We need a tracked robot with two arms and two hands that goes into damaged buildings and plants in place of our crews. An operator at a safe distance drives it and needs to see its hands and the floor ahead. It has to turn valves, throw switches, clear debris and pick things up, from the floor just in front of it up to 1.5 m. Each arm should carry 6 kg at full stretch, both at once, on a level floor. We build our own field equipment and repair it ourselves, so we want to be able to take it apart and set it up with ordinary tools. Plan on two a year.

It must pass doorways 800 mm clear, cross 50 mm sills, climb 10 degree ramps with its arms drawn in, and drive at 0.4 m/s or better. Our van's tail lift allows 200 kg for it. Supply is 48 V from a battery on board: 2 hours at an average 600 W, and the crew must be able to swap the battery on site.

People will stand near it. The operator and anyone beside it must be able to stop everything that moves, and it mustn't start again by itself. When power goes, the arms may not fall and the hands may not drop their load. We must also be able to free someone who is caught, even with the main battery dead. Our shop is like most in this trade: welding, machining, sheet metal, printing and an electronics bench, with outside firms for castings, mouldings, gears, heat treatment and coatings, and the usual catalogue suppliers.

---

**Reaching the floor and the valve**

I start with the arm, because it sets the loads for everything below it. With 330 mm from shoulder to elbow, 300 mm to the wrist and 165 mm to the middle of the grip, the load hangs 795 mm out. Six kilograms there make 6 × 9.81 × 0.795 = 47 N m at the shoulder. I budget 8 kg for shoulder and upper arm, 3 kg for the forearm and 2.4 kg for the hand, which adds about 44 N m. The shoulder must hold 91 N m.

A shoulder fixed at 1,164 mm suits a valve at 1.5 m, but leaves the grip 369 mm above the floor. The shoulder has to come down to about 780 mm. A single-stage column needs that 380 mm of stroke plus some 150 mm of overlap, and it stands on a turntable 369 mm high, so it is still about 900 mm tall when closed. I choose a leaning spine instead. Its foot rides on a carriage with 292 mm of travel, and two 320 mm links hold it partway up. As the foot runs back, the spine leans from 22 to 66 degrees and the chest drops 330 mm, moving only about 55 mm forward. With the chest bowed fully and the arm straight, the fingertips reach the floor about 400 mm ahead of the tracks; with the elbow bent out sideways, clear of the base, they come closer.

The lift works hardest at the bottom. By my mass budget, both loaded arms, chest and spine put about 572 N m on the spine's foot, and there the spine turns 5.1 radians per metre of travel: 572 × 5.1 = 2.9 kN. A 400 W motor at 3 to 1 on a 20 × 5 ball screw is rated for 4 kN. The chest tilts on a 4 kN electric cylinder with a lever of at least 101 mm, so 404 N m at full push and 300 N m rated, against about 236 N m. Its backward range is short: at the bottom the chest bows at least 28 degrees, and the head tilts up 35 degrees to make up for it.

**Seven axes in each arm**

For shoulder swing and spread I compare planetary and strain wave gears. Ten arc minutes of play in a planetary moves the grip 2.3 mm, and two such joints sit in series. A size 32 strain wave set at 160 to 1 has almost no play and is rated 96 N m; size 25, at 47 N m, is too small here. A frameless 1.4 N m motor gives 1.4 × 160 × 0.7 = 157 N m, so the gear sets the limit. The arm twist carries the bent forearm, 42 N m, and there size 25 is enough. All six joints share one stack: crossed roller bearing, gear, motor, brake, encoder. A rod through the hollow rotor brings the output angle back to the encoder board, so cables can't use the axis.

A size 25 set would also hold the elbow's 42 N m. I use a worm and a 40-tooth bronze wheel, because a 5 mm hexagon key in the worm's foot can then wind the arm off a person while its brake is held open. The 4 N m gear motor gives 4 × 36/38 × 40 × 0.5 = 76 N m. The price is 0.12 mm of backlash at 40 mm radius, or 1.4 mm at the grip.

The forearm roll sees the load off its axis when the wrist is bent both ways, about 9 N m; its gear motor gives 12 N m. Two more such motors, one on each wrist axis, would each stand 100 mm out from the wrist. I put two 60 W motors beside the forearm instead, with belts, 1 mm lead ball screws and push rods. Each rod pushes 2π × 0.09 × 0.9 / 0.001 = 509 N. Acting 18.5 mm above the middle of the upper bush, that bends the 10 mm swivel shank to 96 MPa, easy for 42CrMo4 with its yield of 750 MPa or more. I estimate that payload and hand ask 500 N in the worst corner of the range, which leaves almost nothing over.

**Hands that keep their grip**

Tendons from the forearm would cross the wrist and need brakes. Each of the eleven joints in a hand gets its own 12 mm gear motor and a self-locking 20 to 1 worm: 0.3 × 20 × 0.4 = 2.4 N m. Six kilograms hung on four fingertips, 110 mm out, ask 59 / 4 × 0.11 = 1.6 N m per finger. A screwdriver slot in the motor shaft opens a joint without power.

**Tracks, slew and balance**

The belts drive at 54 mm radius, so the two motors at 57 N m pull 2.1 kN. A 10 degree ramp asks 180 × 9.81 × sin 10° = 307 N. The raised idler gives the front run a slope of about 38 degrees up to 109 mm, well above a 50 mm sill.

The upper body slews 90 degrees each way on a crossed roller bearing. With arms out its inertia is about 40 kg m², and 20 degrees a second in half a second asks 28 N m; the drive is rated 130 N m. Steel stops 3 degrees past each end protect the cables in the bore. The electrical box sits behind the slew axis as a counterweight. Turned sideways with both arms loaded, I estimate 245 N m tipping against 440 N m holding about the track's centreline. That is for a level floor only. With 12 kg of load and the centre of mass no higher than 0.8 m, a slope of 3 degrees adds 192 × 9.81 × 0.8 × sin 3° = 79 N m, and the 324 N m in all still stay under 440. Beyond 3 degrees the controller must let the body only turn straight and the arms only draw in, and the tracks must wait until they have; that software isn't in the model yet. An inertial sensor in the floor camera measures the tilt.

**Making two a year**

Nothing here pays for a mould or a die. The base is sawn slotted profile with laser-cut 6061 plates. Boxes and trays are folded 5052. Most arm parts are turned and milled from 7075, with bearing seats as plain stepped bores. The 29 mm chest sides are bored to be the swing joints' gear housings, which saves two housings. Slew gears are hobbed C45; the worm is 42CrMo4 with an induction-hardened thread. Head and elbow covers are PA12, printed and painted. I buy motors, reducers, bearings, rails, screws, belts, tracks and the elbow's worm wheel. Shims chosen at assembly take up end play, so lengths needn't be tight.

**Wiring, stopping and freeing**

Fifteen servo drives hang on the spine. Arm cables run in free loops outside the joints, in conduit over part of their way; they can snag, but none is threaded through a joint. Where they catch in trials, they need more conduit. The strain wave joints also have plugs, and the other arm cables unplug at the drives and hand boards.

Stop buttons on the rear box and the chest lie in series with a radio stop receiver, on two channels. Any of them must open the contactor and the torque enable, so that the brakes close. Only the reset button may bring the supply back; the stop board for this is still drawn bare. A small buffer battery can open one group of brakes while a button is held, and the freed axis sinks slowly only if its drive shorts the motor. The drives as listed don't promise that, so relays that short it without power must be added. A sinking chest crushes whoever is under it, so the lift screw also turns by hand, from the robot's right, where nobody caught is in the way. Its bearing nut has ten holes behind a window in the motor mount. An 8 mm bar of 42CrMo4, 300 mm long with a 4 mm tip, not drawn yet, goes with the robot and turns the screw 36 degrees a stroke, while the other hand holds the release button 0.4 m away. Between strokes the button is let go and the brake holds. The 2.9 kN ask 2,900 × 0.005 / (2π × 0.9) = 2.6 N m; the nut is tightened to 10 N m with thread locker, so it doesn't come loose. At the bottom a stroke raises the chest 1.5 mm, higher up less, and the first 50 mm take 19 mm of carriage travel, or 38 strokes.

Assembly starts with deck and pedestal. Track units, slew, lift, boxes and spine follow, then chest and arms with joints built on the bench, and the battery last. It slides in from behind onto a docking plug, and a gate with two screws closes the tray. With the body straight, the rear box stands 5.5 mm above the battery strap, so its buckle goes at the battery's side, which stands open above the rail.

**Against the brief**

- Doorway: met, 696 mm wide with the body straight and the arms in, against 800 mm.
- Mass: 180 kg by estimate; to be tested on a scale.
- Floor to 1.5 m: met by geometry; the fingertips reach 882 mm from a shoulder 717 mm up, and the raised grip 1,164 + 795 = 1,959 mm.
- Valves, switches and debris: the forearm roll gives 12 N m; ask the crews what their valves need, then test.
- 6 kg on each arm: twist, elbow and roll have margin on paper; the shoulder has 5 % and the wrist 2 %, so to be tested. If the weighed parts use that up, they need larger gears and motors.
- Balance with both loads: to be tested.
- Speed: met, 530 degrees a second at 54 mm radius make 0.5 m/s, against 0.4.
- Ramp: met on pull; balance on it to be tested. Sill: to be tested.
- 2 hours at 600 W: 25 Ah would give 48 × 25 = 1,200 Wh, exactly the need with no reserve for ageing. To last down to 80 % it takes 1,200 / 0.8 = 1,500 Wh, so the battery has 32 Ah, 1,536 Wh, and weighs 16 kg: met on paper, to be tested.
- Battery swap on site: provided for wherever the body stands, also with a dead battery; to be tested.
- View of hands and floor: head, chest and floor cameras are fitted; coverage to be tested.
- Driving from a distance: a wireless router is fitted; the operator's controls have yet to be designed, and range through walls tested.
- No self-restart: not shown until the stop board's circuit is designed and tested. Stop: buttons and radio are fitted, but act only through that same circuit; stopping time, and reach to a button from in front of the arms, to be tested. With the arms stretched the fingertips are 882 mm ahead of the shoulder and the chest's button 92 mm behind it, 0.97 m in all, so everyone near carries a stop transmitter. Four go with each robot, and whoever has none stays away from it, if the crews agree to that. Holding without power: every arm axis has a brake and every finger joint a self-locking worm; to be tested with the payload.
- Freeing a person: means provided, also under the chest, except for the shorting relays and the bar, which must still be added; then to be tested.
- Two a year: met, no part we make needs a mould or a die.
- Repair with ordinary tools: met for what is screwed together; missed for the motors in the fingers and the strain wave joints, which are bonded in. So each robot comes with spares that have the motor already in: a knuckle and a finger link for the hands, and one of each of the three motor housings for the joints.

There are three weak spots. Only the gears of the strain wave joints and some ball bearings are sealed, and the elbow worm runs open under its cover, so this is no machine for rain or hosing down. Damaged buildings can be wet and dusty, so this stays open: elbow covers need seals and the rear box filters. The rear box swings about 0.69 m from the slew axis, twice the half width of the base, and can crush a bystander; with people near it, that is a miss. It needs pressure-sensitive edges that stop the slew and let it only turn back. At 20 degrees a second its corner moves 0.24 m/s, 24 mm in every 0.1 s until the brake bites. That time must be measured first; the edges' depth and their way into the stop circuit have to be worked out from it. The track plates stand only 32 mm off the floor beside the belts, so loose rubble can catch them; they need skids along their lower edges.

**A robot that can tip and crush**

The pressure-sensitive edges, the controller's limits on a slope, the stop board's circuit and the shorting relays aren't in the model that follows. They hold up its release.

design.py (build123d, millimetres) builds the pieces and their assembly, and ends with product, the parts list, where each made piece names the folder of its shop programs. Its other words: bodies: what moves as one, the first standing still; joins: how the copies of a body hold; joints: a tree, each at 0 in the pose drawn; stops: copies that meet at the end of a range; loops: pins that close a linkage; couples: gears, screws, belts and cables; rolls: how it runs on the floor; cables: drawn only; order: each copy with the way it comes from, and how far; show: about six seconds of the product at work; along: threaded on before the wire is fixed; yearly: how many are made in a year; spec: the ratings, loads, sizes and flows of such a product; drives: what moves each axis; tools: tool points with their payload. Part 1 of 7:

FILE: design.py
"""Dual-arm tracked robot for remote work: crawler base, slewing lift, two seven-axis arms, two worm-driven hands, camera head."""

from contextlib import contextmanager
from itertools import product as combinations
from math import acos, atan2, cos, degrees, hypot, pi, radians, sin, sqrt, tan
from types import SimpleNamespace as Sizes

from build123d import *


X, Y, Z, ORIGIN = Vector(1, 0, 0), Vector(0, 1, 0), Vector(0, 0, 1), Vector(0, 0, 0)


def pm(half, about=0):
    return about - half, about + half


def polar(radius, angle):
    return radius * cos(radians(angle)), radius * sin(radians(angle))


def circle(pcd, count, z=0, start=0):
    """The points of a bolt circle about Z."""
    return [Vector(*polar(pcd / 2, start + 360 * k / count), z) for k in range(count)]


def grid(xs, ys, zs):
    """Every point with one of these x, y and z."""
    return [Vector(*p) for p in combinations(*(v if isinstance(v, (tuple, list, range)) else (v,) for v in (xs, ys, zs)))]


def shifted(spots, by):
    return [spot + by for spot in spots]


def stand(spot=ORIGIN, z=Z, x=None):
    return Plane(origin=spot, x_dir=x, z_dir=z).location


def point(frame, spot=ORIGIN):
    return (frame * Pos(Vector(spot))).position


def along(frame, way):
    return point(frame, way) - frame.position


def middle(span):
    return (span[0] + span[1]) / 2


def size(span):
    return abs(span[1] - span[0])


# ---- Fits and standard parts
LEAD_IN = 0.5
JOURNAL = 0.01  # k6 on a bearing's bore
HOUSING = 0.02  # N7 under an outer ring that turns with its load
MOTOR_FIT = 0.015  # m6 on a motor's shaft
PRESS = 0.03
DOWEL_PRESS = 0.02  # off the reamer, where its fit alone holds an m6 dowel
PIN_END_PLAY = 0.2
SLIP = 0.04  # off a spigot
BOND = 0.05
PITCH = {2: 0.4, 2.5: 0.45, 3: 0.5, 4: 0.7, 5: 0.8, 6: 1, 8: 1.25, 10: 1.5, 15: 1}
CLEARANCE = {2: 2.4, 2.5: 2.9, 3: 3.4, 4: 4.5, 5: 5.5, 6: 6.6, 8: 9}  # ISO 273
HEAD = {2: 3.8, 2.5: 4.5, 3: 5.5, 4: 7, 5: 8.5, 6: 10, 8: 13}  # ISO 4762
COUNTERBORE = {2: 4.4, 2.5: 5.2, 3: 6.5, 4: 7.8, 5: 9.5, 6: 11, 8: 14.5}
STANDARD = {"Cap": "ISO4762", "Button": "ISO7380", "Countersunk": "ISO10642", "Set": "ISO4026", "Hexagon": "ISO4017"}  # plated, class 12.9 or 10.9; all go in with thread locker
NUTS = {3: (5.5, 2.4), 6: (10, 5.2), 8: (13, 6.8)}  # ISO 4032
WASHERS = {3: (7, 3.2, 0.5), 5: (10, 5.3, 1)}  # ISO 7089
HEAVY_WASHER = (23, 8.4, 4)  # DIN 6340, M8
CIRCLIP = Sizes(groove=11.5, slot=1.1, thick=1, band=1.8, lug=3.3, gap=3.3, hole=1.7)  # DIN 471, for a shaft of 12
E_CLIP = Sizes(groove=3.2, slot=0.65, thick=0.6, outside=7, gap=2.7)  # DIN 6799, for a shaft of 4
BEARINGS = {"706": (6, 17, 6), "6801": (12, 21, 5), "6803": (17, 26, 5), "6805": (25, 37, 7), "6808": (40, 52, 7), "6902": (15, 28, 7),
            "6002": (15, 32, 9), "6005": (25, 47, 12), "6904": (20, 37, 9), "7000": (10, 26, 8), "7002": (15, 32, 9), "7905": (25, 42, 9)}
KEYWAY = {2: (1.2, 1, 2), 3: (1.8, 1.4, 3), 4: (2.5, 1.8, 4), 5: (3, 2.3, 5), 6: (3.5, 2.8, 6), 8: (4, 3.3, 7)}  # DIN 6885: depth in the shaft, depth in the hub and the key's height, by width
SHEET, BEND_RADIUS = 2, 2
BOARD = 1.6
MODULE_EAR, MODULE_FOOT = 6, 3
HOME = Location()

# ---- Base: the robot faces -x, and the slew axis is x = y = 0
RAIL, BEAM, FRAME_TOP = 20, 40, 240
RAIL_Z, BEAM_Z = FRAME_TOP - RAIL / 2, FRAME_TOP + BEAM / 2
OUTER_RAIL_X, OUTER_RAIL_Y, INNER_RAIL_X, INNER_RAIL_Y = (-430, 326), 335, (-422, 510), 210
RAIL_GAP, BASE_HALF = INNER_RAIL_Y - RAIL / 2, OUTER_RAIL_Y + RAIL / 2
FRONT_BEAM_X, SHORT_BEAM_X = -130, (125, 278)
SLOT_LIP, NUT_LENGTH = 1.8, 10
BRACKET, BRACKET_LEG, BRACKET_SCREW = (28, 38), 4, (18, 30)
BRACKETS = {FRONT_BEAM_X: ((-1, OUTER_RAIL_Y), (1, OUTER_RAIL_Y), (1, INNER_RAIL_Y)),  # by beam: the side, and the rail
            SHORT_BEAM_X[0]: ((-1, OUTER_RAIL_Y), (-1, INNER_RAIL_Y)), SHORT_BEAM_X[1]: ((-1, OUTER_RAIL_Y), (-1, INNER_RAIL_Y), (1, OUTER_RAIL_Y))}
TRACK_PLATE, TRACK_WIDTH, TRACK_BODY, TRACK_LUG, LUG_COUNT = 4, 90, 8, 6, 52
TRACK_Y = (INNER_RAIL_Y + OUTER_RAIL_Y) / 2
AXLE_HALF = (OUTER_RAIL_Y - INNER_RAIL_Y - RAIL) / 2 - TRACK_PLATE
TRACK_PLATE_OUTLINE = ((-430, FRAME_TOP), (-430, 135, 20), (-310, 32, 20), (190, 32, 20), (248, 63, 20), (308, 158, 20), (326, 220), (326, FRAME_TOP))
PLATE_SCREW_X = (-390, -220, -50, 120, 290)
PLATE_WINDOWS, WINDOW_Z, SLIT_Z = ((-280, -200), (-170, -80), (-29, 68), (188, 261)), (152, 192), (136, 202)
PLATE_STAY, PLATE_STAY_AT, PLATE_HOLES = 14, Vector(214, 0, 98), grid((159, 308), 0, 196)
IDLER, SPROCKET, END_WHEEL = Vector(-405, 0, 160), Vector(230, 0, 160), 100
ROAD_WHEEL, ROAD_WHEEL_X, WHEEL_WIDTH = 76, range(-285, 184, 156), 60
ROAD_WHEEL_Z = TRACK_BODY + TRACK_LUG + ROAD_WHEEL / 2
AXLE, AXLE_COLLAR, TENSION_TRAVEL = 15, 19, 8
COG, COG_COUNT, COG_GROOVE = Sizes(base=24, tip=8, high=12, wide=24), 50, (26, 14)  # the track's row of cogs, and the groove that they run in on every wheel
SPROCKET_WIDTH, SPROCKET_BORE, SPROCKET_HUB, RIM_SCREWS, RIM_SINK = 70, 32, 44, circle(60, 4, 0, 45), 10
SPROCKET_TEETH, SPROCKET_TOOTH, TOOTH_FILLETS = 10, 8, (5.2, 3.5)  # at the root and at the tip
SPROCKET_HOUSING, SPROCKET_HOUSING_SCREWS, SPROCKET_HOUSING_TURN = (80, 8), [Vector(*polar(34, angle), 0) for angle in (-75, 0, 75)], Rot(0, 0, -75)
TRACK_MOTOR = Sizes(d=80, gears=90, motor=(60, 85), cap=12, pilot=(56, 3), screw=6, spots=circle(70, 4, 0, 45), shaft=(20, 70, 6, 6))
PUSH_DISC, ANCHOR, ANCHOR_BACK, ANCHOR_SCREW = (24, 12), (14, 40, 16), 38, 13
DECK, DECK_X, DECK_EARS, DECK_SCREW_X = 12, (-108, 300), ((-76, 70), (165, 222)), (-60, -3, 54, 194)
DECK_TOP, DECK_HOLE, DECK_WINDOW = FRAME_TOP + DECK, 60, (105, -130, 60)
TRAY, TRAY_X, TRAY_Z, TRAY_SCREW_X = 3, (-325, 170), (160, 195), (-300, -184, 140)
TRAY_UNITS = [("Track drive", Pos(40, y, TRAY_Z[0] + TRAY)) for y in pm(115)] + [("Charge guard", Pos(-230, 0, TRAY_Z[0] + TRAY) * Rot(0, 0, 90))]
BATTERY_X, BATTERY_Z, BATTERY_HALF, BATTERY_SCREW_X = (322, 509), (123, 288), 186, (345, 486)
BATTERY_LIP, BATTERY_LIP_HALF, BATTERY_GATE = 119, 150, (4, 60)  # the tray's front wall, and the plate that closes its rear
DOCK_AT, DOCK, DOCK_PLUG, DOCK_SCREWS = Vector(BATTERY_X[0] - 0.5 - SHEET, 0, 220), (48, 20, 14), (54, 26, 24, 4), grid(0, pm(34), 0)
STRAP = (25, 1.5)
FRONT_BOX_X, FRONT_BOX_HALF, FRONT_BOX_FOOT = (-426, FRONT_BEAM_X - BEAM / 2), 237, 162
FRONT_BOX_TOP = FRAME_TOP + BEAM
BOX_BAR_X, BOX_BAR, BOX_BAR_SCREWS, BOX_SIDE_SCREWS = pm(120, -290), 12, pm(80), (-105, -35, 35, 105)
GRILLE, GRILLE_HOLE, GRILLE_PITCH = 1.5, 4, 7
SIDE_GRILLE, MID_GRILLE, MID_GRILLE_VENT, CAMERA_WINDOW = ((66, 187), (201, 272)), (pm(50), (170, 274)), (170, 229), (pm(35), (237, 259))
FLOOR_CAMERA_SCREWS = grid(0, pm(41), middle(CAMERA_WINDOW[1]))
INLET_X, INLET_Z, INLET = -279, 263, 16
BOX_SHEET = 3
FRONT_BOX_SCREWS = grid((-395, -285, -175), pm(226), FRONT_BOX_TOP) + grid((-341, -181), pm(136), FRONT_BOX_TOP)  # they close the mounting holes in its top
PAD, DRONE_X, DRONE_ARM = (100, 112, 5), -288, 42

# ---- Slew
PEDESTAL, PEDESTAL_BORE, PEDESTAL_WINDOW, PEDESTAL_SCREWS = 186, 118, (pm(30), (264, 292)), circle(160, 6)
PEDESTAL_HOLES = 268, (50, 230)
SLEW_MODULE, RING_TEETH, PINION_TEETH, RING_Z, RING_BORE, BACKLASH = 2, 128, 54, (306, 330), 130, 0.2
SLEW_ROLLERS, SLEW_ROLLERS_Z = (80, 165, 22), 328  # crossed roller bearing with mounting holes
SLEW_OUTER_SCREWS, SLEW_INNER_SCREWS = circle(148, 10), circle(97, 10)
TABLE_Z, TABLE_X, TABLE_HALF, TABLE_BORE, HUB_BORE = (357, 369), (-185, 560), 84, 70, 56
TABLE_TOP = TABLE_Z[1]
SHELF_X, SHELF_Y, SHELF_COVER = (58, 341), -203, 1.5
COUNTERSHAFT_ANGLE = -50
COUNTERSHAFT = Vector(*polar(SLEW_MODULE * (RING_TEETH + PINION_TEETH) / 2, COUNTERSHAFT_ANGLE), 0)
SLEW_MOTOR_AT = Vector(253, -158, 0)  # the centres that the belt asks
SLEW_MOTOR = Sizes(d=68, gears=48, motor=(42, 70), cap=15, pilot=(50, 5), screw=5, spots=circle(60, 4), shaft=(16, 47, 5))
MOTOR_PLATE, MOTOR_PLATE_SCREWS, SLEW_TAKE_UP = (84, 76, 10), grid(pm(32), pm(30), 0), 3.5  # the plate slides so far each way, to fit the belt and to tension it
SLEW_PULLEYS, SLEW_BELT, SLEW_BELT_Z, PINION_Z, COUNTERSHAFT_D = (44, 22), (8, 21), 344, (308, 328, 332), 20
SLEW_RANGE, SLEW_STOP, SLEW_STOP_RADIUS, DOG_ANGLE = 90, (20, 22, 8.5), 105, 45  # a dog under the turntable meets a stop on the ring gear 3 degrees past each end of the range
SLEW_DOG, SLEW_STOPS = Vector(*polar(SLEW_STOP_RADIUS, DOG_ANGLE), TABLE_Z[0]), [Vector(*polar(SLEW_STOP_RADIUS, angle), RING_Z[1]) for angle in pm(SLEW_RANGE + 14, DOG_ANGLE)]
LOWER_PLATE_Z, LOWER_PLATE_Y, PILLAR = (296, 302), -108, 14
PILLARS = [Vector(x, y, 0) for x, y in ((70, -191), (195, -150), (329, -191), (329, -120))]
BEARING_CAP, CAP_SPIGOT, CAP_SCREWS = (56, 11), (34, 3), circle(45, 4, 0, 45)
COUNTERSHAFT_SHIM = 1  # behind the upper bearing; up to 2 is fitted, to leave 0.1 of end play
SHELF_COVER_X, SHELF_FRONT_Y = (100, 200, 300), (-180, -140)
FEEDER, FEEDER_Y, FEEDER_CLAMP_X, FEEDER_CLAMP_SCREWS = 11, (-91, -102, -113), (168, 192), grid((174, 186), -127, 0)

# ---- Lift
SLIDE_X, SLIDE_BEAM_Y, SLIDE_BEAM = (-185, 267), 60, 40
SLIDE_BEAM_SCREWS, SLIDE_BEAM_SCREW_Y = (-200, -100, 0, 100, 200), 72
GUIDE_Y, GUIDE_Z, GUIDE_SCREWS = 55, TABLE_TOP + SLIDE_BEAM, (-180, -60, 60, 180)
LIFT_GUIDE = Sizes(rail=(450, 20, 17.5), block=(74, 44, 4.6, 30), holes=(36, 32, 5, 6), screw=5, sink=8.5)  # profile rail 20
NIPPLE, NIPPLE_Z, GREASE_PORT = (8, 12), 25, 16  # at each end of the stroke two runners' nipples stand in the ports of the end block
SADDLE_X, SADDLE_Z, SADDLE_HALF = (-125, 35), (439, 459), 86
RUNNER_X = pm(LIFT_GUIDE.block[0] / 2 + 1, middle(SADDLE_X))  # they are still 4 inside the rails' ends when the saddle meets a block
LIFT_TRAVEL = (SLIDE_X[0] - SADDLE_X[0], SLIDE_X[1] - SADDLE_X[1])
LIFT_SCREW_Z, LIFT_SCREW, LIFT_LEAD, LIFT_JOURNAL = 413, 20, 5, 15
LIFT_FLOAT = 1  # the driven end locates the screw; the front bearing slides in its H7 seat, so far from the floor
NUT_BRACKET_X, NUT_BRACKET_HALF, LIFT_NUT = (-65, -25), 31, (36, 40, 58, 10)
NUT_SCREWS, NUT_BRACKET_SCREWS = grid(0, pm(20.4), pm(11.75)), grid((-49, -33), pm(24), 0)
FRONT_BLOCK, REAR_BLOCK, BLOCK_HALF, COVER_TOP, COVER_HALF, COVER_LIP = 30, 24, 78, 472, 82, 461
BLOCK_SCREW_Z, COVER_SCREW_Y = (378, 399), 60
LIFT_MOUNT, LIFT_COUPLING = (64, 54), (32, 36)
BEARING_NUT, BAR_HOLE, BAR_WINDOW = (25, 10), (4.2, 4, 6), (13, 2.8)  # a bar through the mount's window turns the lift screw by hand, in one of ten holes in its nut
LIFT_MOTOR = Sizes(d=60, gears=55, motor=(60, 85), cap=12, pilot=(40, 4), screw=5, spots=circle(52, 4, 0, 45), shaft=(14, 22))
SKIRT_Z, SKIRT_SCREWS = (400, 437), (-150, -30, 30, 150)
BALL_CAMERA, BALL_CAMERA_AT, BALL_CAMERA_SCREWS = 78, Vector(-258, 0, 444), grid(0, pm(14), 0)

# ---- Rear box
REAR_BOX_X, REAR_BOX_HALF, REAR_BOX_Z, BOX_FLOOR_Z = (343, 635), 205, (295, 595), (326, 336)
BOX_FLOOR_SCREWS, BOX_EDGE_SCREWS, BOX_LID_SCREWS, BOX_RETURN, BOX_EDGE = (385, 434, 483, 532, 581), (350, 430, 510, 570), (-191, 0, 191), 19, 13
LID_SIDE_SCREWS = grid(pm(44, middle(REAR_BOX_X)), BOX_LID_SCREWS[::2], REAR_BOX_Z[1])
BOX_WINDOW, BOX_HANGERS = (115, 516), grid((375, 460, 545), pm(62), 0)
FAN_AT, FAN, FAN_SCREWS = Vector(403, 0, 508), (40, 10), grid(pm(16), 0, pm(16))
BOX_UNITS = [("Computer", Pos(489, 145, BOX_FLOOR_Z[1])), ("Contactor", Pos(600, -20, BOX_FLOOR_Z[1]) * Rot(0, 0, 90)), ("Converter 12 V", Pos(560, -115, BOX_FLOOR_Z[1])),
             ("Converter 24 V", Pos(420, -115, BOX_FLOOR_Z[1]))]
WAIST_DRIVE, WAIST_DRIVE_X, WAIST_DRIVE_Z, WAIST_DRIVE_SCREWS = (88, 40, 86), (408, 566), 345, grid((-17, 0, 17), 0, pm(17, 40))
WALL_UNITS = [("Waist drive", Pos(x, (BOX_SHEET + WAIST_DRIVE[1]) / 2, WAIST_DRIVE_Z)) for x in WAIST_DRIVE_X]  # upright, with their sockets on top
WALL_SCREWS, FAN_GUARD_SCREWS = [Vector(x, 0, WAIST_DRIVE_Z) + spot for x in WAIST_DRIVE_X for spot in WAIST_DRIVE_SCREWS], grid(pm(16), 0, pm(29))
BOX_HINGE, BOX_HINGE_Z, BOX_HINGE_SCREWS = (20, 30, 1, 5), (375, 535), (14, pm(9))
STOP_BOARD, STOP_BOARD_AT, STOP_BUTTON_AT, RESET_AT, SPACER = (90, 80), Vector(0, 45, 470), Vector(0, -110, 535), Vector(0, 45, 550), 5
ISOLATOR_AT, PANEL_THREAD, PANEL_NUT, PANEL_DEPTH = Vector(0, -20, 550), (22, 1.5), (27, 6), 47
SELECTOR_AT, RELEASE_AT, PANEL_HOLE = Vector(0, 120, 565), Vector(0, 165, 565), 22.3
STOP_PLUGS = {"supply": (-38, -20), "button": (-38, 20), "contactor": (38, 20), "computer": (38, -20), "waist": (-38, 0), "arms": (0, 32), "reset": (0, -32)}
ROUTER, ROUTER_AT, ROUTER_SCREWS, LID_GROMMET = (135, 235, 42), Vector(540, 0, 0), grid(0, pm(70), 0), Vector(385, -166, 0)


def board_holes(board):
    return grid(pm(board[0] / 2 - 4), pm(board[1] / 2 - 4), 0)


STOP_BOARD_PLACE = stand(STOP_BOARD_AT + X * (REAR_BOX_X[1] - BOX_SHEET), -X, Y)
REAR_WALL = Pos(REAR_BOX_X[1], 0, 0) * Rot(0, 0, 180)
REAR_UNITS = [(name, stand((REAR_BOX_X[1] - BOX_SHEET, y, z), -X, run)) for name, y, z, run in (("Precharge unit", 58, 383, Z), ("Fuse block", -105, 462, Y), ("Release battery", -165, 535, Z))]
PANEL = {"Stop button": STOP_BUTTON_AT, "Reset button": RESET_AT, "Isolator": ISOLATOR_AT, "Release selector": SELECTOR_AT, "Release button": RELEASE_AT}

# ---- Spine and links. In the spine's frame x runs up the spine from its foot, and z points forward
FOOT, LINK_BASE = Vector(45, 0, 525), Vector(-200, 0, 397)
LINK, LINK_WIDTH, LINK_EYE, LINK_THICK, LINK_SLOTS = 320, 50, 62, 15, (pm(30, 75), pm(30, 160), pm(30, 245))
SPINE, LINK_PIN, CYLINDER_PIN = 640, Vector(215, 0, 40), Vector(300, 0, 45)
BAR_Y, SHOE_Y, SPINE_PLATE, BAR_Z = 63, 75, 12, (-35, 20)
PIVOT_GAP, PIVOT_SPACER, PIN_SHANK, PIVOT_RING, RING_SCREWS = 5, 11, (16, 11.5), (56, 34, 3), circle(47, 6, 0, 30)
PIN_HEAD, PIN_SINK, PIN_JACKS, PIN_THREAD = (30, 3.5), 8, circle(24, 6), 33.5  # an M8 screw through each pin clamps it; its thread in a solid host ends so deep
EAR_Y = SHOE_Y + SPINE_PLATE / 2 + PIVOT_GAP
LINK_HOST_Y, EAR_SCREWS, EAR_FRONT = 99, (-85, -45, -5, 24), -98
TIE, TIES, SHOE_SCREWS = 30, grid((100, 270, 450, 580), 0, -5), grid((150, 200), 0, -5)
SHOE_HOLES = grid((76, 91, 106), 0, (16, 28))
CYLINDER_AXLE, CYLINDER_EYE = 20, 20
RACK, RACK_X, RACK_HALF, RACK_BEND_X, RACK_SCREWS = 3, (240, 600), 130, (240, 410), (260, 365, 475, 580)
RACK_SIDE = ((240, -130, 10), (315, -212, 20), (700, -212, 10), (745, -150, 10), (735, -112, 10), (584, -162, 30), (480, -112, 30))
RACK_UNITS = [("Arm drive", stand((x, y, BAR_Z[0] - RACK), -Z, X)) for x in (302, 420, 538) for y in (-92, -38, 0, 38, 92)]
SENSOR_HUB = "Sensor hub", stand((640, RACK - RACK_HALF, -188), Y, X)
MOTOR_CONVERTER = "Motor converter", stand((640, RACK_HALF - RACK, -188), -Y, X)
SAFETY_RECEIVER = "Safety receiver", stand((330, RACK_HALF - RACK, -160), -Y, X)
HAND_BOARD, HAND_BOARD_AT, HAND_PLUG_X, HAND_SUPPLY, HAND_POWER_X = (120, 60), Vector(445, 0, -170), (34, 43, 22), (-53, 9), 53
CAPE, CAPE_Z, CAPE_X, CAPE_SCREWS = 1, -223, (300, 712), ((260, -70), (330, -195), (560, -195), (720, -150))
CAPE_SIDE = ((732, -178), (811, -95), (746, -97), (584, -159), (484, -106), (423, -24), (358, 18), (150, -8), (190, -118))


def heading(v):
    """The angle of a vector in the side view, from +x toward +z."""
    return degrees(atan2(v.Z, v.X))


def facing(spot, angle):
    """A frame whose x has this heading, and whose y is the robot's."""
    return Pos(spot) * Rot(0, -angle, 0)


FOOT_TO_BASE = LINK_BASE - FOOT
SPINE_HEADING = heading(FOOT_TO_BASE) % 360 - heading(LINK_PIN) - degrees(acos((FOOT_TO_BASE.length ** 2 + LINK_PIN.length ** 2 - LINK ** 2) / (2 * FOOT_TO_BASE.length * LINK_PIN.length)))
SPINE_FRAME = facing(FOOT, SPINE_HEADING)
CHEST_FRAME = Pos(point(SPINE_FRAME, X * SPINE))

# ---- Strain wave joints
SHOULDER = Sizes(name="Shoulder", outside=118, barrel=92, barrel_end=-105, flange=-52, size=32, spline=110, spline_width=10, cup=82, cup_length=21, tie=4, tie_pcd=100,
                 rollers=(60, 90, 13), head=0, out=(6, 41, 11), cup_screws=(6, 41, 11), cup_bore=26, motor=(85, 13, 51, 62), brake=56, rated=96, peak=261, speed=45)
TWIST = Sizes(name="Twist", outside=93, barrel=77, barrel_end=-180, flange=-56, size=25, spline=85, spline_width=8, cup=64, cup_length=18, tie=3, tie_pcd=75,
              rollers=(40, 65, 10), head=6, out=(5, 56, 4), cup_screws=(5, 30, 9), cup_bore=20, motor=(70, 10, 40, 51), brake=48, rated=47, peak=123, speed=60)
WAVE_RATIO, TIE_COUNT, TIE_SINK = 160, 12, 3
RETAINER, SEAL, CLAMP_DISC, CUP_BOSS, PILOT = 6, 4, 3, 3, 2
RING_PROUD, RING_NIP = 1.7, 0.2  # the outer ring stands out of its seat and centres the retainer, which stays clear of the housing; a ring may be 0.12 under its width
SPIGOT_END, OUT_PILOT = -30, (20, 3)  # the output flange centres the flexspline below it, and the link above it
SPLINE_BACK, BULKHEAD, STACK_TOP, END_WINDING = -45, -54, -59, (4, 5)
SHAFT_SEAL, ROD_SEAL = (23, 17, 3), (12, 8, 3)  # they close the gear's grease room round the rotor shaft, and inside it
CARRIER, CARRIER_FLOOR, CARRIER_END, CARRIER_WALL, END_CAP = -78, -84.5, -105, 7, 4
ROTOR_SHIM = 0.5  # behind the rotor's rear bearing; 0.1 to 1.1 is fitted, to leave 0.05 of end play
BRAKE_LENGTH, ROTOR_END, ROTOR_BORE, ROTOR_SEAT, ROTOR_FLAT, ENCODER_ROD, ROD_SEAT = 12, -99.5, 10, 16, 0.8, 8, 6
ENCODER_BOARD, ENCODER_BOARD_Z, ENCODER_SCREWS = 52, -102, circle(44, 3, 0, 60)
POLE_RING, POLE_TRACK, POLE_RING_Z = (32, 3.2), 28, -100.2  # poles 2 long, whose field has died away long before the output's magnet on the axis
RADIAL_Z, RADIAL_ANGLES = -81.5, (45, 135, 225, 315)
LEAD_Z, LEAD_HOLE, LEAD_WAY = -91, 19, 20  # the leads go down an open channel in the brake carrier, and out through the barrel to the socket
POD, POD_EAR, POD_SCREW_Y, POD_SPOT = Sizes(d=28, high=16, wall=3, room=24, seat=4), 9, pm(17.5), 4.5
SOCKET, JOINT_PLUG = Sizes(d=18, pitch=1, length=23, rim=22, thick=2, nut=3, bore=13, deep=10), Sizes(d=19, rise=21, arm=52)
LATCH = Sizes(barb=0.35, long=2, wall=0.5, slit=1.5)  # four thin tongues on the plug's nose spring into a groove in the socket
PLUG_WAY = {"swing": Y, "spread": Z, "twist": -Z}
BARREL_HOLES, TUBE_HOLES, RIM_HOLES = ((-72, -98), (160, 200)), (-113, (135, 225)), (-48.5, (215, 250))
STUB, STUB_END = 17, -122
TWIST_HEAD = 66
TUBE_SCREW_Z, TUBE_SCREW_ANGLES = TWIST.barrel_end + 6, (90, 180, 270)
for j in (SHOULDER, TWIST):
    j.land = j.rollers[0] + 8
    j.rollers_top = -PILOT - RETAINER - j.head
    j.rollers_foot, j.housing_top = j.rollers_top - j.rollers[2], j.rollers_top - RING_PROUD
    j.cup_top = j.rollers_foot - CLAMP_DISC
    j.spline_top = SPLINE_BACK + j.spline_width
    j.ties = circle(j.tie_pcd, TIE_COUNT, 0, 15)
    j.out_spots = circle(j.out[1], j.out[2])
    j.cup_screw, j.cup_spots, j.cup_boss = j.cup_screws[0], circle(*j.cup_screws[1:]), j.cup_screws[0] + j.cup_screws[1] + 5
    j.socket = stand((j.barrel / 2 + POD.high, 0, LEAD_Z), X, Z)
    j.brake_spots = circle(j.brake - 7, 3, 0, 60)
    j.cap_spots = circle(j.motor[0] - 8, 4, 0, 45)

# ---- Chest, about the tilt pivot
CHEST_X, CHEST_Z, SWING_AT, SWING_FACE = (-155, 35), (-16, 123), Vector(-95, 0, 45), 110
CHEST_SIDE_Y = (SWING_FACE + SHOULDER.spline_top - PILOT, SWING_FACE + SHOULDER.rollers_top)
CHEST_SIDE_OUTLINE = ((CHEST_X[0], CHEST_Z[0]), (-42, CHEST_Z[0], 10), (-26, -36, 20), (CHEST_X[1], -36, 34), (CHEST_X[1], CHEST_Z[1], 8), (-141, CHEST_Z[1]), (CHEST_X[0], 107))
CHEST_TIE, CHEST_TIES = 16, [Vector(-100, 0, 114), Vector(-143, 0, -5), Vector(20, 0, 106)]
CHEST_SIDE_HOLES = [Vector(x, 0, z) for x, z in ((-146, 104), (-147, 88), (-133, 114), (-80, 114), (-60, 114))]
CHEST_TOP, CHEST_FLOOR, CHEST_FRONT, CHEST_FRONT_HALF, CHEST_SCREW_Y = 6, 8, 8, 85, 90
CHEST_STOP_AT, TOP_WINDOW_X, TOP_WINDOW_HALF = Vector(-3, 55, CHEST_Z[1] + CHEST_TOP), (-70, -20, 5), (40, 30)  # the second stop button, and the way to the swing joints' plugs
TOP_SCREW_X, FLOOR_SCREW_X, FRONT_SCREWS = (-125, -10), (-130, -55), grid(0, pm(80), (8, 96))
SPEAKER, SPEAKER_AT, SPEAKER_SCREWS = (44, 30), grid(0, pm(50), 94), circle(38, 4, 0, 45)
LAMP, LAMP_Z, CHEST_CAMERA, CHEST_CAMERA_Z, FITTING_SCREWS = (46, 12), 57, (46, 32), 6, grid(0, pm(12), 0)
RANGE_SENSOR, RANGE_SENSOR_AT = (44, 58, 22), grid(-192, pm(42), CHEST_Z[0] - CHEST_FLOOR)
FORK_PIN, FORK_HALF, FORK_SCREWS = Vector(-95, 0, -54), 21, grid(-95, pm(15.5), 0)
TILT_PIN = Sizes(d=12, grip=2 * FORK_HALF, head=(16, 3), end=2.5, clip=CIRCLIP)
CYLINDER_TOP, CYLINDER_FOOT = point(CHEST_FRAME, FORK_PIN), point(SPINE_FRAME, CYLINDER_PIN)
CYLINDER_LENGTH, CYLINDER_CASE, CYLINDER_ROD = (CYLINDER_FOOT - CYLINDER_TOP).length, 235, (18, 165)
CYLINDER_FRAME = stand(CYLINDER_TOP, CYLINDER_FOOT - CYLINDER_TOP, Y.cross(CYLINDER_FOOT - CYLINDER_TOP))

# ---- Head, about the neck's axis on the chest's top; what tilts, about the ears
NECK_AT, NECK, NECK_SCREWS, NECK_TOP = Vector(-128, 0, CHEST_Z[1] + CHEST_TOP), (50, 20), circle(43.5, 3, 0, 0), 24
SERVO, SERVO_SCREWS, HORN, HORN_SCREWS = ((-11.25, 35.25), 28.5, 34), grid((-8, 32), pm(11), 0), (20, 2), circle(14, 4, 0, 45)
PAN_SERVO = Pos(NECK_AT - Z * CHEST_TOP) * Rot(0, 0, 90)
EAR_Z, EAR, HEAD_HALF, SHELL = 96, 74, 62, 2.5
SHELL_OUTLINE = ((-34, 35, 3), (19, 38, 15), (44, 59, 10), (94, 66, 3), (94, 86, 30), (84, 116, 30), (46, 141, 8), (20, 124), (-30, 70), (-35, 58, 8))
SHELL_PLATE_X, SHELL_PLATE_Z, SHELL_PLATE_SCREWS, SHELL_SCREWS = (36, 88), (54, 59), grid((42, 56), 0, 0), grid((46, 56), -50, 0)
POST_HALF, CRADLE_Z, CRADLE_X = 21, 20, (-38, 22)
FACE_HALF, FACE_Z, FACE_SCREWS, NOSE = 42, (-50, 8), grid(-32, pm(10), 0), (19, 12)
STEREO_X, STEREO_HALF, STEREO_Z, LENS_Y, STEREO_SCREWS, HOOD_SCREW = (-26, 22), 50, (22, 56), 34, grid((-19, 16), 0, 0), Vector(0, 0, 46)
HOOD_OUTLINE = ((-52, 65), (10, 65, 40), (38, 55, 8), (38, 26, 4), (-24, 26, 4), (-40, 58))

POSE = (Sizes(swing=-5, spread=0, twist=18, elbow=88, roll=-11, pitch=-4, yaw=-18), Sizes(swing=47, spread=30, twist=-20, elbow=85, roll=-29, pitch=-30, yaw=15))
SHOULDER_Y, UPPER_ARM, ELBOW_AHEAD, FOREARM = 185, 330, 10, 300
YOKE_BASE, YOKE_HALF, SPREAD_FACE, REAR_LUG, FRONT_LUG_X, LUG = 14, 35, 70, 12, (-51, -41), 93
FRONT_LUG_SCREW_Z, REAR_LUG_SCREW_Z, LUG_DOWEL_Z, LUG_DOWEL = pm(22), (-16, 0, 16), pm(28), (6, 24)  # the dowels carry the spread's torque
YOKE_Y = SHOULDER_Y - SWING_FACE
YOKE_OUTPUT, SPREAD_OUTPUT, SPREAD_CASE = stand(Y * YOKE_Y, -Y, X), stand(X * SPREAD_FACE, X, Y), stand(X * SPREAD_FACE, X, Y - Z)
YOKE_RECESS = (54, 6.5)  # for the screws' heads
LUG_COVER, LUG_COVER_SCREWS = 5, circle(80, 8, 0, 22.5)
NECK_RING, NECK_WEB, ARM_NECK, TWIST_FACE, NECK_FLANGE, NECK_HEEL = 8, 44, 30, -72, 9, 48

# ---- Elbow, about its pivot: x to the rear, z up the arm
ELBOW_PLATE_Z = (UPPER_ARM + TWIST_FACE + TWIST.barrel_end - 12, UPPER_ARM + TWIST_FACE + TWIST.barrel_end)
CASE_Z, CASE_FLOOR, CASE_BACK = (44, ELBOW_PLATE_Z[0]), 54, ((23, -63, 4), (86, -63, 4), (86, -30, 8), (92, -20, 8), (92, 12, 8))
CASE_SCREWS = [Vector(x, y, ELBOW_PLATE_Z[1]) for x, y in ((27.5, -54), (79, -56), (79, -37), (53, 15))]
ELBOW_PLATE_OUTLINE = ((-31, -40, 4), (23, -40, 4), *CASE_BACK, (50, 41, 8), (-31, 41, 4))
CHEEK_Y, CHEEK_HALF, CHEEK_BOSS, ELBOW_SHAFT, ELBOW_HUB = (13.5, 27.5), 22, 54, 25, (44, 26, 52)
CHEEK_SCREW_X, CHEEK_SCREW_Y, CHEEK_DOWEL, CASE_DOWEL = pm(10), 18.5, (5, 30), (4, 16)
CASE_DOWELS = [Vector(x, y, ELBOW_PLATE_Z[0]) for x, y in ((27.5, -42), (79, -46.5))]  # with the cheeks' dowels they fix the worm's centres
WORM_MODULE, WORM_TEETH, WORM_PITCH_D, WORM_SPAN, WORM_BEVEL, WHEEL_Y, WHEEL_FACE, WORM_PLAY = 2, 40, 24, pm(16), 3, 41, 16, 0.12  # the backlash comes off the worm alone
WORM_SOCKET, WORM_SOCKET_HOLE = (5, 6, 5.2, 9), 8  # a hexagon key in the worm's foot winds the elbow when its brake is released
WORM_LEAD, WORM_AT = pi * WORM_MODULE, Vector((WORM_MODULE * WORM_TEETH + WORM_PITCH_D) / 2, -WHEEL_Y, 0)
WORM_ROOT, WORM_FLOOR = WORM_PITCH_D - 2.5 * WORM_MODULE, WORM_LEAD / 2 - 2.5 * WORM_MODULE * tan(radians(20)) + WORM_PLAY
WORM_BORE, WORM_SPIGOT, WORM_SHIM = 30, 2.5, 0.3  # the housing's bore centres both bearings' seats
WORM_HOUSING, WORM_FOOT_Z, WORM_SCREWS, ELBOW_COVER_SCREW_Z = 34, (-38, -26), grid(pm(13), pm(13), 0), (-5, 24)
SPUR_TEETH, SPUR_Z, SPUR_LINE, SPUR_BORE = (36, 38), (56, 64), 63, 8  # module 1, on the worm and on the motor
SPUR_KEY, SPUR_KEY_Z = 2, pm(3, sum(SPUR_Z) / 2)  # a DIN 6885 key backs the press fit of the worm's gear
ELBOW_MOTOR_AT = WORM_AT + Vector(*polar(sum(SPUR_TEETH) / 2, SPUR_LINE), 0)
ELBOW_MOTOR = Sizes(d=30, gears=40, length=108, pilot=(16, 2), screw=3, spots=circle(23, 4, 0, 45), shaft=(SPUR_BORE, 20, 3))
WHEEL_HUB, WHEEL_HUB_Z, WHEEL_END = 40, CHEEK_Y[1] + 0.5, WHEEL_Y + 12
ELBOW_KEY, ELBOW_KEYS, KEY_SIDES = 8, (pm(11), pm(11, WHEEL_END - 12.5)), (0, 180)  # two keys in each hub
ELBOW_ENCODER, ELBOW_ENCODER_SCREWS = (34, 7), grid(pm(14), -26, 0)
MAGNET_HOLDER = (12, 6)

# ---- Forearm: x along it from the elbow, z up
SPINDLE_X, SPINDLE_SCREWS, ROOT_X, ROOT, ROOT_SCREWS = (52, 58), grid(pm(16.5), pm(8), 0), (64, 88), 46, grid(pm(18), pm(18), 0)
ROLL_DISC_SCREWS, ROLL_DRAW, ROLL_FLOAT = circle(20, 3, 0, 60), 0.5, 0.2  # the spindle ends short of the outer bearing's face, and its bore is clear of the motor's shaft
ROLL_SPACER = (29, 25.05, size(ROOT_X) - 2 * BEARINGS["7905"][2])
ROLL_MOTOR = Sizes(d=36, gears=45, length=100, pilot=(20, 2), screw=3, spots=circle(28, 4, 0, 45), shaft=(12, 34, 4))
CROSSBAR_X, END_PLATE_X, BAR_WIDTH, TOP_BAR, TOP_BAR_SINK, BOTTOM_BAR = (88, 102), (215, 227), 24, 20, 7.5, 6
BAR_SCREWS, BAR_SHOULDER, TRUNK_TIE_X, TRUNK_Z = grid((96, 220), pm(6), 0), 2, 159, -ROOT / 2 - BOTTOM_BAR - 4
WRIST_GUIDE = Sizes(rail=(130, 12, 8), block=(45.4, 27, 3, 13), holes=(20, 20, 3, 3.5), screw=3, sink=4.5)  # miniature profile rail 12, long block
WRIST_RAIL_X, WRIST_RAIL_SCREWS, WRIST_RAIL_Z = 161, range(-50, 51, 25), ROOT / 2 + 14
WRIST_SCREW, WRIST_LEAD, WRIST_SCREW_Y, WRIST_NUT, WRIST_NUT_SCREW, SLIDER = 8, 1, 46, (14, 16, 27, 4), 10.5, 25
SLIDER_Y = (BAR_WIDTH / 2 + WRIST_GUIDE.block[3], WRIST_SCREW_Y + 10)
SLIDER_HEAD, SLIDER_HEAD_Z, SLIDER_WALL, SLIDER_COUNTERBORE = 29, 15, 7, 6.2  # the head spans the runner's screws
WRIST_MOTOR_Z, WRIST_PULLEY, WRIST_BELT, WRIST_BELT_X = -34, 24, (2, 9), 237.5
WRIST_TAKE_UP = (-1, 2.5)  # each motor slides in slots, to tension its belt and to fit it
WRIST_SHIM = 0.5  # behind each screw's rear bearing; 0.3 to 1 is fitted, to leave 0.01 of preload
WRIST_MOTOR = Sizes(d=30, gears=50, length=84, pilot=(14, 2), screw=3, spots=circle(22, 2, 0, 90), shaft=(6, 28.5))
PUSH_ROD, ROD_Y, ROD_PIN_Z, BALL_Z, BALL_AHEAD, ROD_ENDS = 110, 40, 36, 33.5, 16, (14, 28)
SLIDER_SCREW = Vector(0, ROD_Y, WRIST_RAIL_Z + 14.5)  # in the slider's top

# ---- Wrist, about its centre
CROSS, GIMBAL, GIMBAL_EAR, TRUNNION, YAW_WEB_X, YAW_WEB_HALF = 28, (15, 22), 14, (8, 9), (26, 34), 22
BRACKET_SCREWS, TEE_SCREWS, SWIVEL = grid(0, pm(13), (-15, 1)), grid(30, (-18.5, 0, 18.5), 0), (12, 10)
BRACKET_HOLE, TRUNNION_HOLES = Vector(-38, 0, -13), circle(13, 6)
TEE_BOSS, TEE_BOSS_Z, SWIVEL_COLLAR, SWIVEL_PLAY, FORK_THROAT = 18, (0, 20), (15, 1.5), 0.1, 19  # each swivel runs in two bushes, 15 apart
SWIVEL_BUSH, PIN_BUSH, SWIVEL_WASHER = (12, 7, 18, 1), (5.5, 4, 10), (15, 5.3, 1.2)
ROD_PIN = Sizes(d=PIN_BUSH[1], grip=18, head=(6.5, 1.2), end=1.5, clip=E_CLIP)
SWIVEL_Z = (TEE_BOSS_Z[0] - SWIVEL_BUSH[3] - SWIVEL_PLAY, TEE_BOSS_Z[1] + SWIVEL_BUSH[3])
FORCE_SENSOR, SENSOR_SCREWS = (44, 18), grid(0, pm(12), pm(9))

# ---- Hand, about the wrist's centre. A finger joint lies on z; the finger runs along +x and bends toward -y
PALM_X, PALM_Y, PALM_HALF = (52, 58), (-60, 66.5), 42
FINGER_PITCH, KNUCKLE_AT, PROXIMAL, DISTAL, KNUCKLE = 21, Vector(142, 46, 0), 78, 32, 70
FINGER_WIDTH, FINGER_PAD, FINGER_BACK, TONGUE, TONGUE_R, FINGER_ROOT = 18, -9, 20.5, 12, 6.8, 11
FINGER_HEEL = (9.3, 11.2)  # it meets the link before at one degree past straight, which is the joint's home
FINGER_MODULE, FINGER_TEETH, FINGER_WHEEL, FINGER_WORM = 0.8, 20, 6, (10, 10)
FINGER_PIN, DRIVE_PIN, DRIVE_PIN_X, FINGER_WORM_Y = 4, 2, 4.6, (FINGER_MODULE * FINGER_TEETH + FINGER_WORM[0]) / 2
FINGER_MOTOR, FINGER_MOTOR_X, LEAD_SLOT = Sizes(d=12, gears=23, motor=28, encoder=7), -10, 4.2
LEAD_X = FINGER_MOTOR_X - FINGER_MOTOR.gears - FINGER_MOTOR.motor - FINGER_MOTOR.encoder / 2  # the leads leave the encoder sideways
WORM_BUSH, WORM_POCKET, SLOT_TOP, SLOT_FLOOR = (5, 3, 7, 0.8), (5.85, 6.2), 8.3, 9.2
FINGER_SHAFT, FINGER_FLAT, SHAFT_SLOT = (3, 19), 0.4, (0.6, 1)
KNUCKLE_SCREW_X, KNUCKLE_CROSS = (-50, -18), grid((-40, -26), -2, 0)
FINGER_Z = [FINGER_PITCH * (1.5 - k) for k in range(4)]
PALM_WALL_Y, PALM_BLOCK_X = (KNUCKLE_AT.Y + FINGER_PAD - 8, KNUCKLE_AT.Y + FINGER_PAD), (KNUCKLE_AT.X - KNUCKLE - 1, KNUCKLE_AT.X - FINGER_ROOT)
PALM_SCREWS, PAD_SCREWS, PALM_EDGE_HOLES = grid(0, (PALM_WALL_Y[0] + 3.5, PALM_Y[1] - 3.5), pm(32)), grid(114, 0, pm(21)), grid(middle(PALM_X), PALM_Y[1], (-18, 0, 18))
HAND_BACK_X, HAND_BACK_Y, HAND_BACK_HALF = (96, 165), 80, FINGER_Z[0] + FINGER_WIDTH / 2
BACK_WINDOW_X, BACK_WINDOW_Z, BACK_HOLES = (102, 124), pm(FINGER_PITCH), grid(152, 0, pm(30))
THUMB_SWING, THUMB_X, CARRIER_THICK = stand((PALM_X[1] + FINGER_WIDTH / 2, -42, 28), X, -Y), 130, 6
THUMB_KNUCKLE = stand((FINGER_ROOT + CARRIER_THICK - FINGER_PAD, 0, THUMB_X - THUMB_SWING.position.X), Y, Z)
TOUCH_PAD, TOUCH_PAD_X = (18, 14, 1.5), 22

CONDUIT, MOTOR_CABLE, BUS, CREAM, RED = 28, 7, 5, "#e6dfc6 plastic", "#a82018 rubber"
MAIN_CORE, LOOP_CORE = 8, 4.2  # single cores of 16 and of 4 mm2
HEAD_BIGHT, CHEST_BIGHT = 80, 25  # the leads of head and chest run from the hub across the rack, as far as this y, and back: their slack for chest tilt, pan and head tilt
# These loops make each cable a fifth longer, at least, than the farthest that its ends come apart through the whole range of swing, spread and twist
SPREAD_LOOP = (((166, 24, -105), (152, 34, -160), (112, 48, -160), (96, 58, -110), (72, 60, -70)), ((170, -10, 60), (200, 20, 5), (195, 45, -45), (150, 58, -66), (85, 60, -61)))  # in the shoulder's frame
ARM_CONDUIT = (((-212, -200, 1083), (-207, -208, 1010), (-212, -214, 945)), ((-212, -200, 1083), (-225, -225, 1010), (-250, -255, 955)))
TWIST_LOOP = (((104, -68, -200), (110, -64, -265), (106, -32, -295), (98, -2, -258)), ((210, 42, -95), (200, 30, -190), (155, 14, -255), (106, 2, -240)))  # in the twist's frame
ELBOW_LOOP = (((-206, -214, 850), (-204, -212, 705), (-212, -188, 650), (-206, -160, 700)), ((-300, -298, 868), (-362, -345, 785), (-428, -388, 772), (-468, -395, 825)))
FOREARM_LOOP = (((-190, -170, 1045), (-185, -172, 915), (-175, -178, 800), (-195, -190, 695), (-270, -205, 645), (-340, -220, 665)),
                ((-235, -172, 1050), (-305, -225, 905), (-365, -275, 795), (-430, -320, 740), (-490, -358, 722), (-550, -388, 725), (-605, -410, 765), (-625, -425, 850)))
HAND_LOOP = (((-200, -140, 1030), (-200, -142, 940), (-208, -150, 820), (-240, -160, 720), (-285, -178, 668), (-330, -190, 615), (-385, -200, 635)),
             ((-255, -200, 1055), (-320, -255, 900), (-380, -302, 805), (-450, -347, 760), (-505, -380, 758), (-555, -400, 795), (-600, -415, 865)))
WRIST_SLACK = (15, 45)  # the leads' loops hang so much deeper under the wrist: a tenth to spare with the wrist bent up and the fingers closed
CONDUIT_POINTS = ((6, 5), (5, 5))  # of these, how many the conduit covers

# ======================================================================== Features, used inside BuildPart
ADD, CUT = Mode.ADD, Mode.SUBTRACT
STANDING = (Align.CENTER, Align.CENTER, Align.MIN)
threads_drawn = []


def many(spots):
    return spots if isinstance(spots, list) else [Vector(spots)]


def block(x, y, z, mode=ADD):
    """A box between two values of each of x, y and z."""
    with Locations((sum(x) / 2, sum(y) / 2, sum(z) / 2)):
        Box(abs(x[1] - x[0]), abs(y[1] - y[0]), abs(z[1] - z[0]), mode=mode)


def boss(d, spots, way, length, mode=ADD):
    with Locations(*(Plane(origin=spot, z_dir=way) for spot in many(spots))):
        Cylinder(d / 2, length, align=STANDING, mode=mode)


def drill(d, spots, way, depth):
    boss(d, spots, way, depth, CUT)


def countersink(d, spots, way, depth, end=None):
    with Locations(*(Plane(origin=spot, z_dir=way) for spot in many(spots))):
        Cone(d / 2, d / 2 - depth if end is None else end, depth, align=STANDING, mode=CUT)


def thread(m, spot, way, length, male=False, pitch=None):
    threads_drawn.append({"male": male, "d": m, "pitch": pitch or PITCH[m], "from": list(spot), "to": list(spot + way * length)})


def tap(m, spots, way, depth):
    drill(m, spots, way, depth)
    for spot in many(spots):
        thread(m, spot, way, depth)


def screw_holes(m, spots, way, depth, sink=0, flush=False):
    """Clearance holes, counterbored `sink` deep or countersunk flush."""
    drill(CLEARANCE[m], spots, way, depth)
    if sink:
        drill(COUNTERBORE[m], spots, way, sink)
    if flush:
        countersink(2.24 * m, spots, way, 0.62 * m)


def seat(d, spots, way, depth):
    """A fitting bore with its lead-in."""
    drill(d, spots, way, depth)
    countersink(d + 2 * LEAD_IN, spots, way, LEAD_IN)


def drill_point(d, spots, way):
    countersink(d, spots, way, 0.3 * d, 0)


def blind_seat(d, spots, way, depth):
    """A reamed hole that ends in the drill's point."""
    seat(d, spots, way, depth)
    drill_point(d, shifted(many(spots), way * depth), way)

def outline(*corners):
    """A face through corners (x, y) or (x, y, radius), for a sketch."""
    runs = []
    for k, corner in enumerate(corners):
        here = Vector(*corner[:2])
        a, b = ((Vector(*corners[(k + step) % len(corners)][:2]) - here).normalized() for step in (-1, 1))
        radius, half = (*corner, 0)[2], radians(a.get_angle(b)) / 2
        back = radius / tan(half)
        runs.append((here + a * back, here + (a + b).normalized() * (radius / sin(half) - radius) if radius else None, here + b * back))
    edges = []
    for (start, crest, end), following in zip(runs, runs[1:] + runs[:1]):
        if crest is not None:
            edges.append(Edge.make_three_point_arc(start, crest, end))
        if (following[0] - end).length > 1e-5:
            edges.append(Edge.make_line(end, following[0]))
    face = Face(Wire(edges))
    return face if face.normal_at().Z > 0 else -face


def oblong(x, y, radius=0):
    return outline((x[0], y[0], radius), (x[1], y[0], radius), (x[1], y[1], radius), (x[0], y[1], radius))


def disc(d, x=0, y=0):
    return Face(Wire.make_circle(d / 2, Plane((x, y, 0))))


def slot(x, y):
    return oblong(x, y, min(abs(x[1] - x[0]), abs(y[1] - y[0])) / 2)


def prism(plane, span, *faces, less=(), mode=ADD):
    """Sketches these faces, less some others, and extrudes them between two levels of a plane."""
    with BuildSketch(plane.offset(span[0])) as section:
        add(list(faces))
        if less:
            add(list(less), mode=CUT)
    extrude(section.sketch, amount=span[1] - span[0], dir=plane.z_dir, mode=mode)


def folded(path, thickness=SHEET):
    """The section of a sheet that is bent along this path, at a radius of its thickness; the metal lies on the path's left."""
    path = [Vector(*p) for p in path]
    ways, near, far = [(b - a).normalized() for a, b in zip(path, path[1:])], [], []
    for k, here in enumerate(path):
        a, b = ways[max(k - 1, 0)], ways[min(k, len(ways) - 1)]
        mitre, sense = Z.cross(a + b), a.cross(b).Z
        there = here + mitre * (thickness / mitre.dot(Z.cross(a)))
        near.append((here.X, here.Y, thickness * (2 if sense > 1e-6 else sense < -1e-6)))
        far.append((there.X, there.Y, thickness * (2 if sense < -1e-6 else sense > 1e-6)))
    return outline(*near, *far[::-1])


def wrapped(wheels, grow=0):
    """The area inside a band round wheels (x, y, radius), which are listed anticlockwise."""
    spans = []
    for (x0, y0, r0), (x1, y1, r1) in zip(wheels, wheels[1:] + wheels[:1]):
        spans.append(degrees(atan2(y1 - y0, x1 - x0) - acos((r0 - r1) / hypot(x1 - x0, y1 - y0))))
    rim = lambda k, angle: Vector(*wheels[k % len(wheels)][:2]) + Vector(*polar(wheels[k % len(wheels)][2] + grow, angle))
    edges = []
    for k, angle in enumerate(spans):
        edges += [Edge.make_three_point_arc(rim(k, spans[k - 1]), rim(k, spans[k - 1] + (angle - spans[k - 1]) % 360 / 2), rim(k, angle)), Edge.make_line(rim(k, angle), rim(k + 1, angle))]
    return Face(Wire(edges))


def mirrored(left):
    with BuildPart() as right:
        mirror(left, about=Plane.XZ)
    return right.part


def both_sides(*corners):
    """Corners at +y, completed by their images at -y."""
    return (*corners, *((c[0], -c[1], *c[2:]) for c in reversed(corners)))


def turn(outside, inside=None, lead=LEAD_IN, mode=ADD):
    """Revolves steps (z, diameter, z, diameter, ..., z) about Z, both rows running the same way, and chamfers the outer corners."""
    corners = lambda row: [Vector(row[k] / 2, row[k + step]) for k in range(1, len(row), 2) for step in (-1, 1)]
    loop = corners(outside) + corners(inside or (outside[0], 0, outside[-1]))[::-1]
    loop = [p for k, p in enumerate(loop) if (p - loop[k - 1]).length > 1e-6]
    loop = [p for k, p in enumerate(loop) if (loop[k - 1] - p).cross(loop[(k + 1) % len(loop)] - p).length > 1e-9]
    sense, points = sum(loop[k - 1].cross(p).Z for k, p in enumerate(loop)), []
    for k, here in enumerate(loop):
        a, b = loop[k - 1] - here, loop[(k + 1) % len(loop)] - here
        cut = min(lead, 0.3 * a.length, 0.3 * b.length)
        shoulder = here not in corners(outside) and min(a.length, b.length) < 1.55 and here.Y not in (outside[0], outside[-1])
        points += [here + a.normalized() * cut, here + b.normalized() * cut] if cut > 0.12 and here.X and b.cross(a).Z * sense > 0 and not shoulder else [here]
    with BuildSketch(Plane.XZ) as half:
        add(outline(*((p.X, p.Y) for p in points)))
    revolve(half.sketch, Axis.Z, mode=mode)


def flange(plane, a, b, angle, thickness=SHEET, radius=BEND_RADIUS):
    """Bends sheet that lies on `plane` up by `angle` along its edge a to b, with the metal left of that edge. Gives the next panel's plane: x runs from b to a, y away from the bend."""
    a, b = plane.from_local_coords(a), plane.from_local_coords(b)
    up, along = plane.z_dir, (b - a).normalized()
    pivot = Axis(a + up * (thickness + radius if angle > 0 else -radius), -along if angle > 0 else along)
    add(Solid.revolve(Face(Wire.make_polygon([a, b, b + up * thickness, a + up * thickness])), abs(angle), pivot))
    origin = pivot.position + (b - pivot.position).rotate(Axis(ORIGIN, pivot.direction), abs(angle))
    return Plane(origin, -along, up.rotate(Axis(ORIGIN, pivot.direction), abs(angle)))


def gear_outline(module, teeth, backlash):
    """Involute teeth at 20 degrees, the first on +X."""
    pitch, edges = module * teeth / 2, []
    base, root, tip = pitch * cos(radians(20)), pitch - 1.25 * module, pitch + module
    involute = lambda r: degrees(tan(acos(min(base / r, 1))) - acos(min(base / r, 1)))
    half = lambda r: degrees((pi * module / 2 - backlash) / (2 * pitch)) + involute(pitch) - involute(r)
    foot = base if base > root + module / 3 else root
    for k in range(teeth):
        spot = lambda r, flank, tooth=k: polar(r, 360 * tooth / teeth + flank * half(r))
        edges += [Edge.make_three_point_arc(spot(foot, -1), spot(pitch, -1), spot(tip, -1)), Edge.make_line(spot(tip, -1), spot(tip, 1)), Edge.make_three_point_arc(spot(tip, 1), spot(pitch, 1), spot(foot, 1))]
        if foot > root:
            edges += Wire.make_polygon([spot(foot, 1), spot(root + module / 3, 1), spot(root, 1.25), spot(root, -1.25, k + 1), spot(root + module / 3, -1, k + 1), spot(foot, -1, k + 1)], close=False).edges()
        else:
            edges.append(Edge.make_line(spot(root, 1), spot(root, -1, k + 1)))
    return Face(Wire(edges))


def meshing(angle, teeth, line, mate_teeth):
    """How far a gear is turned that meets one turned by `angle`; `line` is the direction from that one to this."""
    return line + 180 + (180 + (line - angle) * teeth) / mate_teeth


def keyway(bore, width, z, twin=False):
    """DIN 6885 keyway through a hub, toward +X; its twin lies opposite. It is P9, so that the key has no play when the torque reverses."""
    reach = bore / 2 + KEYWAY[width][1]
    block((-reach * twin, reach), pm(width / 2), z, CUT)


def flat(d, depth, z, mode=CUT):
    """A flat toward +X: cut from a shaft, or added to a hub's bore."""
    half = sqrt(depth * (d - depth)) + 0.1
    block((d / 2 - depth, d / 2 + 0.1), pm(half), z, mode)


def key_seat(d, width, z, angle=0):
    """DIN 6885 key seat in a shaft along Z, at this angle from +X."""
    with BuildSketch(Plane.YZ.rotated((0, 0, angle)).offset(d / 2 - KEYWAY[width][0])) as pocket:
        with Locations((0, sum(z) / 2)):
            SlotOverall(abs(z[1] - z[0]), width, rotation=90)
    extrude(pocket.sketch, amount=width, mode=CUT)


# ======================================================================== List of pieces
PIECES, MAKERS, MIRROR_PLANE, MODULES, MODULE_SCREW = {}, {}, {}, {}, {}
AL, AL_HARD, AL_SHEET, AL_PROFILE = "aluminium 6061-T6", "aluminium 7075-T6", "aluminium 5052-H32", "aluminium 6063-T6"
STEEL, STAINLESS, BRONZE, NYLON = "steel C45", "stainless steel 303", "phosphor bronze", "PA12"
ALLOY_STEEL = "alloy steel 42CrMo4"  # the bar is sold hardened and tempered
BLACK = "black anodised"


def listed(name, entry, even):
    def enter(maker):
        PIECES[name], MAKERS[name], MIRROR_PLANE[name] = entry, maker, even
        return maker
    return enter


def made(name, material, finish="aluminium", even="XZ", **words):
    """Lists a made piece. `even` is its own plane of symmetry, by which it serves on the left and on the right."""
    return listed(name, {"folder": name.lower().replace(" ", "_"), "material": material, "finish": finish, **words}, even)


def bought(name, sold_as, finish, grams, material="steel", even="XZ", **words):
    return listed(name, {"bought": sold_as, "finish": finish, "material": material, "grams": grams, **words}, even)


# ======================================================================== Standard parts
def make_hexagon_screw(m, length):
    """It is threaded up to its head."""
    with BuildPart() as screw:
        with BuildSketch():
            RegularPolygon(NUTS[m][0] / 2, 6, major_radius=False)
        extrude(amount=2 * m / 3)
        boss(m, ORIGIN, -Z, length)
    return screw.part


def make_screw(kind, m, length):
    if kind == "Hexagon":
        return make_hexagon_screw(m, length)
    top = {"Cap": m, "Button": 0.55 * m}.get(kind, 0)
    head = {"Cap": [(m / 2, 0), (HEAD[m] / 2, 0), (HEAD[m] / 2, 0.9 * m), (0.45 * HEAD[m], top)],
            "Button": [(m / 2, 0), (0.95 * m, 0), (0.95 * m, 0.1 * m), (0.72 * m, 0.38 * m), (0.42 * m, top)],
            "Countersunk": [(m / 2, -0.62 * m), (1.12 * m, 0)], "Set": [(m / 2, 0)]}[kind]
    with BuildPart() as screw:
        with BuildSketch(Plane.XZ):
            add(outline((0, -length), (m / 2, -length), *head, (0, top)))
        revolve(axis=Axis.Z)
        with BuildSketch(Plane.XY.offset(top)):
            RegularPolygon({"Cap": 0.46, "Set": 0.29}.get(kind, 0.35) * m, 6)
        extrude(amount=-0.45 * m, mode=CUT)
    return screw.part


def make_nut(m, flats, high, pitch=None):
    with BuildPart() as nut:
        with BuildSketch():
            RegularPolygon(flats / 2, 6, major_radius=False)
            Circle(m / 2, mode=CUT)
        extrude(amount=high)
        if pitch:
            thread(m, ORIGIN, Z, high, pitch=pitch)
    return nut.part


def make_ring(outside, bore, length, lead=0.25):
    with BuildPart() as ring:
        turn((0, outside, length), (0, bore, length), lead=lead)
    return ring.part


def clevis_pin(pin):
    """A headed pin about the middle of its fork, with the groove for its clip toward -Z."""
    (rim, thick), clip, d, half = pin.head, pin.clip, pin.d - SLIP / 2, pin.grip / 2
    groove = -half - PIN_END_PLAY
    with BuildPart() as part:
        turn((groove - clip.slot - pin.end, d, half, rim, half + thick), lead=0.3)
        turn((groove - clip.slot, rim, groove), (groove - clip.slot, clip.groove, groove), lead=0, mode=CUT)
    return part.part
